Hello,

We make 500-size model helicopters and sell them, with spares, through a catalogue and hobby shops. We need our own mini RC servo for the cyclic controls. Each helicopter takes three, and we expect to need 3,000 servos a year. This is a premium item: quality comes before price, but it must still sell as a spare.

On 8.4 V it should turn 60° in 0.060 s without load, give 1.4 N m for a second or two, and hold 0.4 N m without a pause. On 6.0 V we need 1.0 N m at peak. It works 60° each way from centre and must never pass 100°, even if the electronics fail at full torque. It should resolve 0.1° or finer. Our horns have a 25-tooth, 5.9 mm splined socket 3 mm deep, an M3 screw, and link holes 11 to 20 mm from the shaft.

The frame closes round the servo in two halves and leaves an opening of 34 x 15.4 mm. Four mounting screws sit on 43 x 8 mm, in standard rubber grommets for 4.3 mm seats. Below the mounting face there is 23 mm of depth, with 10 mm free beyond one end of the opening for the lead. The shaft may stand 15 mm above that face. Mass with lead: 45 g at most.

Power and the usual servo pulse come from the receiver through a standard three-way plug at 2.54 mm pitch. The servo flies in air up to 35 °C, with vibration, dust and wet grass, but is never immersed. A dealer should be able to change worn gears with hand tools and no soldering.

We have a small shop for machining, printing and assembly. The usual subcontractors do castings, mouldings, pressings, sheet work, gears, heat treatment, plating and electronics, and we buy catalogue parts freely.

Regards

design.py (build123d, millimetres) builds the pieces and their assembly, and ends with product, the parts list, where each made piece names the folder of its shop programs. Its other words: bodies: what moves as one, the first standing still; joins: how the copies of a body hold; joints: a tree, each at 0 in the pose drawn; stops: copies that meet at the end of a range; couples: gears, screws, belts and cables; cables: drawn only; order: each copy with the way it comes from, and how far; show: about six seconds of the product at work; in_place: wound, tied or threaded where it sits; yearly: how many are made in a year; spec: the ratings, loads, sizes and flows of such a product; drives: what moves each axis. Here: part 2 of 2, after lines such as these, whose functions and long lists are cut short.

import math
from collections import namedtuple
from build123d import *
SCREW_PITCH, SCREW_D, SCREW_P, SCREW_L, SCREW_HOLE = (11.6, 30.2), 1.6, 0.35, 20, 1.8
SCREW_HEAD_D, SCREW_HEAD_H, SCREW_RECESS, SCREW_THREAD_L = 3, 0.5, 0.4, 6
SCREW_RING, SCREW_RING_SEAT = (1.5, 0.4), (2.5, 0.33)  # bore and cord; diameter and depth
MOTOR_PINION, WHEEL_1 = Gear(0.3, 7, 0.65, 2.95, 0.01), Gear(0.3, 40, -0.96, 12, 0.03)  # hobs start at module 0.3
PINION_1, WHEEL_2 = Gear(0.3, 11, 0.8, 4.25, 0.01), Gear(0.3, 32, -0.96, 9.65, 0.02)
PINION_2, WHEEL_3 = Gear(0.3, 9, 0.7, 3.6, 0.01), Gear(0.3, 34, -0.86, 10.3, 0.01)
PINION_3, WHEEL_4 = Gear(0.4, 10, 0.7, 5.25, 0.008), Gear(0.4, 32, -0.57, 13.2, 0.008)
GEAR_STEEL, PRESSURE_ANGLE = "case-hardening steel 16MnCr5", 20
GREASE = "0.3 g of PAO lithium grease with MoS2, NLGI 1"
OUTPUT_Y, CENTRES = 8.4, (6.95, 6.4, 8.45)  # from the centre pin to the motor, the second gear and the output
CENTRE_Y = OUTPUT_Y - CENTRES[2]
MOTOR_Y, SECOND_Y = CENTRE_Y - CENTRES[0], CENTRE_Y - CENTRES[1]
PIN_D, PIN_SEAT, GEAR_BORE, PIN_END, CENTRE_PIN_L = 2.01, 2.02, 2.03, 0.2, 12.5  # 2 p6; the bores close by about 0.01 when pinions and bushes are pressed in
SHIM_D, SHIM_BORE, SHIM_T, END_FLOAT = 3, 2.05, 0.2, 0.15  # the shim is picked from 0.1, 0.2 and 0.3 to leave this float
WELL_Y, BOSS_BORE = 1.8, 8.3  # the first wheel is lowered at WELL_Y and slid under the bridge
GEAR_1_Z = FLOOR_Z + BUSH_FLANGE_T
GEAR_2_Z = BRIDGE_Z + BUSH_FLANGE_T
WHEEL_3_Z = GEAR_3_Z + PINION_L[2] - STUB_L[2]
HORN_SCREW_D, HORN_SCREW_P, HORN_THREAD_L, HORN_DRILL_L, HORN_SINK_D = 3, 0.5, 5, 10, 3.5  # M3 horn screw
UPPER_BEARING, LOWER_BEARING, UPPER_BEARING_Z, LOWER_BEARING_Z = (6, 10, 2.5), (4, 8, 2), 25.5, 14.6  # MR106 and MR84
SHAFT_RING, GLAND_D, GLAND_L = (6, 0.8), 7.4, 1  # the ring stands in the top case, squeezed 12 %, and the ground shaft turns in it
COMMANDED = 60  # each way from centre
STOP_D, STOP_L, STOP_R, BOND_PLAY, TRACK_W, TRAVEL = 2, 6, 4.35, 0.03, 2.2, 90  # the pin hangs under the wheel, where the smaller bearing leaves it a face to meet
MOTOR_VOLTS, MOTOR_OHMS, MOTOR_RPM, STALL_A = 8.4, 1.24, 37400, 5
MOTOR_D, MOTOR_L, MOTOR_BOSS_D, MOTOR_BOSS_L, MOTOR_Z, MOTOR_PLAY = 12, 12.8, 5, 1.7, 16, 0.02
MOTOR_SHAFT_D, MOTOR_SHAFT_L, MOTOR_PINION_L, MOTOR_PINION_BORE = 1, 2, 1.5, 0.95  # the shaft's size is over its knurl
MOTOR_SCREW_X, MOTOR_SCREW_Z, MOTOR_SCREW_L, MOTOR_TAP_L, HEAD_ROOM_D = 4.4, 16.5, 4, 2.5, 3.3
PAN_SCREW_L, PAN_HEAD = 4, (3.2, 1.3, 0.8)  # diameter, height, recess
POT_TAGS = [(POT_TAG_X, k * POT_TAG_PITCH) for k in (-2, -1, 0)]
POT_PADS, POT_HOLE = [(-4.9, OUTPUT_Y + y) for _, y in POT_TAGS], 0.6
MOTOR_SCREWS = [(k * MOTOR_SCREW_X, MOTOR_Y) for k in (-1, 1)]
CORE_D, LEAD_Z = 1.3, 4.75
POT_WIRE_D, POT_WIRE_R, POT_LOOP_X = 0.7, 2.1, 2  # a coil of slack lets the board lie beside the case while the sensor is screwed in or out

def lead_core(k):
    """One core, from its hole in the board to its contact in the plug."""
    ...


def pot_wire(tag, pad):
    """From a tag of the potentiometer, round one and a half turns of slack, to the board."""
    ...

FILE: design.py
MOTOR = (f"brushless motor {MOTOR_D} x {MOTOR_L} with Hall sensors, insulated pins and knurled {MOTOR_SHAFT_D} mm shaft, {MOTOR_VOLTS} V, {MOTOR_OHMS} ohm, {MOTOR_RPM} rpm, "
         "14.5 N mm at stall, 7 W at 1.37 A continuous, for 100 C at the can")
POT = "servo potentiometer 9 mm, 5k linear, conductive plastic, 220 degrees, slit D shaft with 0.2 end play"
ABOVE, BELOW = [0, 0, 1], [0, 0, -1]


def hinge(name, y, z, **more):
    return {"name": name, "type": "hinge", "on": "case", "moves": name, "at": [0, y, z], "axis": [0, 0, 1], **more}


def put(names, way, travel):
    return {"put": names if isinstance(names, list) else [names], "from": way, "travel": travel}


def four(name):
    return [f"{name}-{k}" for k in range(1, 5)]


product = {
    "name": "Mini brushless servo",
    "yearly": 3000,
    "pieces": {
        "Top case": {"folder": "top_case", "material": "aluminium 6061-T6", "finish": "black anodised"},
        "Middle case": {"folder": "middle_case", "material": "aluminium 6061-T6", "finish": "black anodised"},
        "Bottom cover": {"folder": "bottom_cover", "material": "aluminium 6061-T6", "finish": "aluminium"},
        "Label": {"folder": "label", "material": "PC", "finish": "black plastic"},
        "Insulator": {"folder": "insulator", "material": "PET", "finish": "white plastic"},
        "Motor pad": {"folder": "motor_pad", "material": "silicone", "finish": "grey rubber"},  # glass-backed thermal sheet
        "Grommet": {"folder": "grommet", "material": "rubber NBR", "finish": "black rubber"},
        "Board": {"folder": "board", "material": "FR4", "finish": "green plastic"},
        "Output gear": {"folder": "output_gear", "material": GEAR_STEEL, "finish": "nickel"},
        "Third pinion": {"folder": "third_pinion", "material": GEAR_STEEL, "finish": "steel"},
        "Third wheel": {"folder": "third_wheel", "material": GEAR_STEEL, "finish": "steel"},
        "Second pinion": {"folder": "second_pinion", "material": GEAR_STEEL, "finish": "steel"},
        "Second wheel": {"folder": "second_wheel", "material": GEAR_STEEL, "finish": "steel"},
        "First pinion": {"folder": "first_pinion", "material": GEAR_STEEL, "finish": "steel"},
        "First wheel": {"folder": "first_wheel", "material": "aluminium 7075-T6", "finish": "aluminium"},
        "Motor pinion": {"folder": "motor_pinion", "material": "brass C360", "finish": "brass"},
        "Bush": {"folder": "bush", "material": "phosphor bronze", "finish": "bronze"},
        "Pin seat": {"folder": "pin_seat", "material": "phosphor bronze", "finish": "bronze"},
        "Centre pin": {"bought": f"hardened dowel pin 2 p6 x {CENTRE_PIN_L}, steel", "material": "hardened steel, 60 HRC", "finish": "ground steel", "grams": 0.3},
        "Stop pin": {"bought": "hardened dowel pin 2 m6 x 6, steel, ISO 8734", "material": "hardened steel, 60 HRC", "finish": "ground steel", "grams": 0.15},
        "Shim": {"bought": f"shim washer {SHIM_BORE} x {SHIM_D} x {SHIM_T}, hardened steel", "material": "hardened steel", "finish": "steel", "grams": 0.006},
        "Upper bearing outer": {"bought": "ball bearing MR106, 6 x 10 x 2.5", "material": "bearing steel", "finish": "steel", "grams": 0.35},
        "Upper bearing inner": {"bought": "ball bearing MR106, 6 x 10 x 2.5", "material": "bearing steel", "finish": "steel", "grams": 0.2},
        "Lower bearing outer": {"bought": "ball bearing MR84, 4 x 8 x 2", "material": "bearing steel", "finish": "steel", "grams": 0.26},
        "Lower bearing inner": {"bought": "ball bearing MR84, 4 x 8 x 2", "material": "bearing steel", "finish": "steel", "grams": 0.13},
        "Motor stator": {"bought": MOTOR, "material": "steel", "finish": "steel", "grams": 6.5,
                         "threads": [{"male": False, "d": SCREW_D, "pitch": SCREW_P, "from": [x, 0, -MOTOR_BOSS_L], "to": [x, 0, -MOTOR_BOSS_L - MOTOR_TAP_L]} for x, _ in MOTOR_SCREWS]},
        "Motor rotor": {"bought": MOTOR, "material": "steel", "finish": "steel", "grams": 1.3},
        "Potentiometer": {"bought": POT, "material": "PBT", "finish": "black plastic", "grams": 0.5},
        "Potentiometer shaft": {"bought": POT, "material": "acetal", "finish": "black plastic", "grams": 0.1},
        "Sensor screw": {"bought": f"ISO7045 M1.6x{PAN_SCREW_L}"},  # fitted with threadlocker
        "Motor screw": {"bought": f"thin head screw M1.6 x {MOTOR_SCREW_L}, head {SCREW_HEAD_D} x {SCREW_HEAD_H}, cross recess, locking patch, nickel-plated steel", "material": "steel", "finish": "nickel", "grams": 0.08,
                        "threads": [{"male": True, "d": SCREW_D, "pitch": SCREW_P, "from": [0, 0, 0], "to": [0, 0, -MOTOR_SCREW_L]}]},
        "Case screw": {"bought": f"thin head screw M1.6 x {SCREW_L}, head {SCREW_HEAD_D} x {SCREW_HEAD_H}, cross recess, locking patch, nickel-plated steel", "material": "steel", "finish": "nickel", "grams": 0.3,
                       "threads": [{"male": True, "d": SCREW_D, "pitch": SCREW_P, "from": [0, 0, SCREW_THREAD_L - SCREW_L], "to": [0, 0, -SCREW_L]}]},
        "Case ring": {"bought": "O-ring 24 x 0.5, NBR", "material": "rubber NBR", "finish": "black rubber", "grams": 0.02},
        "Shaft ring": {"bought": "ORING {}x{}".format(*SHAFT_RING)},
        "Screw ring": {"bought": "ORING {}x{}".format(*SCREW_RING)},
        "Plug": {"bought": "JR servo plug on its supply lead, 3 x 24 AWG, gold-plated contacts at 2.54 mm, 3 A continuous, 5 A peak", "material": "PA66", "finish": "black plastic", "grams": 0.5},
        "Twist tie": {"bought": "twist tie, 2.2 mm, wire in PVC", "material": "PVC", "finish": "black plastic", "grams": 0.2},
    },
    "bodies": {
        "case": ["Middle case-1"],
        "output": ["Output gear-1", "Stop pin-1", "Upper bearing inner-1", "Lower bearing inner-1", "Potentiometer shaft-1"],
        "third gear": ["Third pinion-1", "Third wheel-1"],
        "second gear": ["Second pinion-1", "Second wheel-1"],
        "first gear": ["First pinion-1", "First wheel-1"],
        "rotor": ["Motor rotor-1", "Motor pinion-1"],
    },
    "joins": [
        *[[f"{n} pinion-1", f"{n} wheel-1", "press"] for n in ("First", "Second", "Third")],
        ["Motor pinion-1", "Motor rotor-1", "press"],
        ["Stop pin-1", "Output gear-1", "glue"],
        *[[name, "Top case-1", "press"] for name in ("Bush-1", "Bush-2", "Upper bearing outer-1")],
        *[[name, "Middle case-1", "press"] for name in ("Bush-3", "Pin seat-1")],
        ["Board-1", "Motor stator-1", "solder"],
        ["Label-1", "Top case-1", "glue"],
        ["Insulator-1", "Bottom cover-1", "glue"],
    ],
    "joints": [
        hinge("output", OUTPUT_Y, UPPER_BEARING_Z, range=[-TRAVEL, TRAVEL]),  # from stop to stop; the controller keeps within COMMANDED
        hinge("third gear", CENTRE_Y, WHEEL_3_Z),
        hinge("second gear", SECOND_Y, GEAR_2_Z),
        hinge("first gear", CENTRE_Y, GEAR_1_Z),
        hinge("rotor", MOTOR_Y, MOTOR_Z),
    ],
    "stops": [{"joint": "output", "at": end, "between": ["Stop pin-1", "Middle case-1"]} for end in (-TRAVEL, TRAVEL)],
    "couples": [
        {"follows": "third gear", "drive": "output", "ratio": -WHEEL_4.teeth / PINION_3.teeth, "between": ["Third pinion-1", "Output gear-1"]},
        {"follows": "second gear", "drive": "third gear", "ratio": -WHEEL_3.teeth / PINION_2.teeth, "between": ["Second pinion-1", "Third wheel-1"]},
        {"follows": "first gear", "drive": "second gear", "ratio": -WHEEL_2.teeth / PINION_1.teeth, "between": ["First pinion-1", "Second wheel-1"]},
        {"follows": "rotor", "drive": "first gear", "ratio": -WHEEL_1.teeth / MOTOR_PINION.teeth, "between": ["Motor pinion-1", "First wheel-1"]},
    ],
    # Rated: what it holds without a pause, at 1.37 A and 2.3 W in the winding, with the case 40 K over the air.
    "drives": [{"joint": "output", "by": ["Motor stator-1", "Motor rotor-1"], "rated": 0.4, "peak": 1.4, "speed": 1000}],
    # Supply: 6.0 to 8.4 V from the receiver, 5 A at stall, by the plug and the lead's plus and minus cores to J1 on the board.
    # 3.3 V, 30 mA, from the board's regulator: controller, Hall sensors and potentiometer.
    # Motor: three MOSFET half bridges over a shunt; its phase pins (J2) and Hall pins (J3) are soldered into the board.
    # Potentiometer: three wires to J4, read by the controller's 12-bit converter. Command pulse: the lead's third core.
    # There is no brake or stop button: pulling the plug stops it. The controller's firmware is no part of this design: it caps the shunt's current at the peak torque,
    # falls back to 1.37 A by the sum of I2t, and lowers that limit evenly from 80 C at the thermistor under the motor to half at 90 C. Heat never cuts the bridges.
    # The board's parts are rated for 105 C.
    "cables": [
        *[{"d": CORE_D, "finish": "black plastic", "through": lead_core(k)} for k in (-1, 0, 1)],
        *[{"d": POT_WIRE_D, "finish": "white plastic", "through": pot_wire(tag, pad)} for tag, pad in zip(POT_TAGS, POT_PADS)],
    ],
    "order": [
        {"group": "motor", "steps": [{"put": ["Motor stator-1", "Motor rotor-1"]}, put("Motor pinion-1", ABOVE, 5), put("Motor pad-1", BELOW, 4)]},
        # All soldering is done on the bench: the motor's pins, the sensor's wires, and the lead, which is first drawn through the slack grommet
        {"group": "drive", "steps": [{"put": ["Board-1"]}, put("@motor", ABOVE, 5), put("Grommet-1", ABOVE, 5)]},
        {"group": "first gear", "steps": [{"put": ["First wheel-1"]}, put("First pinion-1", ABOVE, 5)]},
        {"group": "second gear", "steps": [{"put": ["Second wheel-1"]}, put("Second pinion-1", ABOVE, 6)]},
        {"group": "third gear", "steps": [{"put": ["Third wheel-1"]}, put("Third pinion-1", BELOW, 5)]},
        {"group": "output", "steps": [{"put": ["Output gear-1"]}, put("Stop pin-1", BELOW, 10)]},
        {"group": "top", "steps": [{"put": ["Top case-1"]}, put(["Bush-1", "Bush-2"], BELOW, 12), put("Shaft ring-1", BELOW, 14),
                                   put(["Upper bearing outer-1", "Upper bearing inner-1"], BELOW, 12)]},
        {"group": "cover", "steps": [{"put": ["Bottom cover-1"]}, put("Insulator-1", ABOVE, 5), put("Case ring-2", ABOVE, 5)]},
        {"put": ["Middle case-1"]},
        put(["Pin seat-1", "Bush-3"], ABOVE, 8),
        put(["Lower bearing outer-1", "Lower bearing inner-1"], ABOVE, 10),
        put(["Potentiometer-1", "Potentiometer shaft-1"], BELOW, 20),
        put("Sensor screw-1", BELOW, 15),
        put("@drive", BELOW, 20),  # with heat paste on the can; the board's outline turns the motor to its screws
        put("Plug-1", [0, -1, 0], 5),  # it comes crimped on the lead
        put(["Motor screw-1", "Motor screw-2"], ABOVE, 10),
        # From here on every mesh, bore, journal and bearing, and the shaft ring, is filled with GREASE as it goes in
        {"put": ["@first gear"], "path": [[0, WELL_Y - CENTRE_Y, 0], [0, 0, 8]]},
        put("Centre pin-1", ABOVE, 10),
        put("@second gear", ABOVE, 12),
        put("Shim-1", ABOVE, 10),
        put("@output", ABOVE, 15),  # with the stop pin in mid track, and the sensor first turned to half of its resistance
        put("@third gear", ABOVE, 16),
        put("Case ring-1", ABOVE, 18),
        put("@top", ABOVE, 18),
        put("@cover", BELOW, 5),
        put(four("Screw ring"), BELOW, 3),
        put(four("Case screw"), BELOW, 22),
        put("Label-1", ABOVE, 8),
        {"put": ["Twist tie-1"], "in_place": "tied"},
    ],
    "show": [{"move": {"output": angle}, "seconds": seconds} for angle, seconds in ((COMMANDED, 1), (-COMMANDED, 1.5), (20, 0.6), (-20, 0.5), (COMMANDED, 1.2), (0, 1.2))],
    # The watts are those at stall, which lasts seconds
    "spec": {"grams": 40.5, "volts": MOTOR_VOLTS, "watts": round(MOTOR_VOLTS * STALL_A), "grease": GREASE, "mates": [["Output gear-1", f"M{HORN_SCREW_D}"]], "loads": [{"joint": "output", "newton_metres": 1.4}]},
}
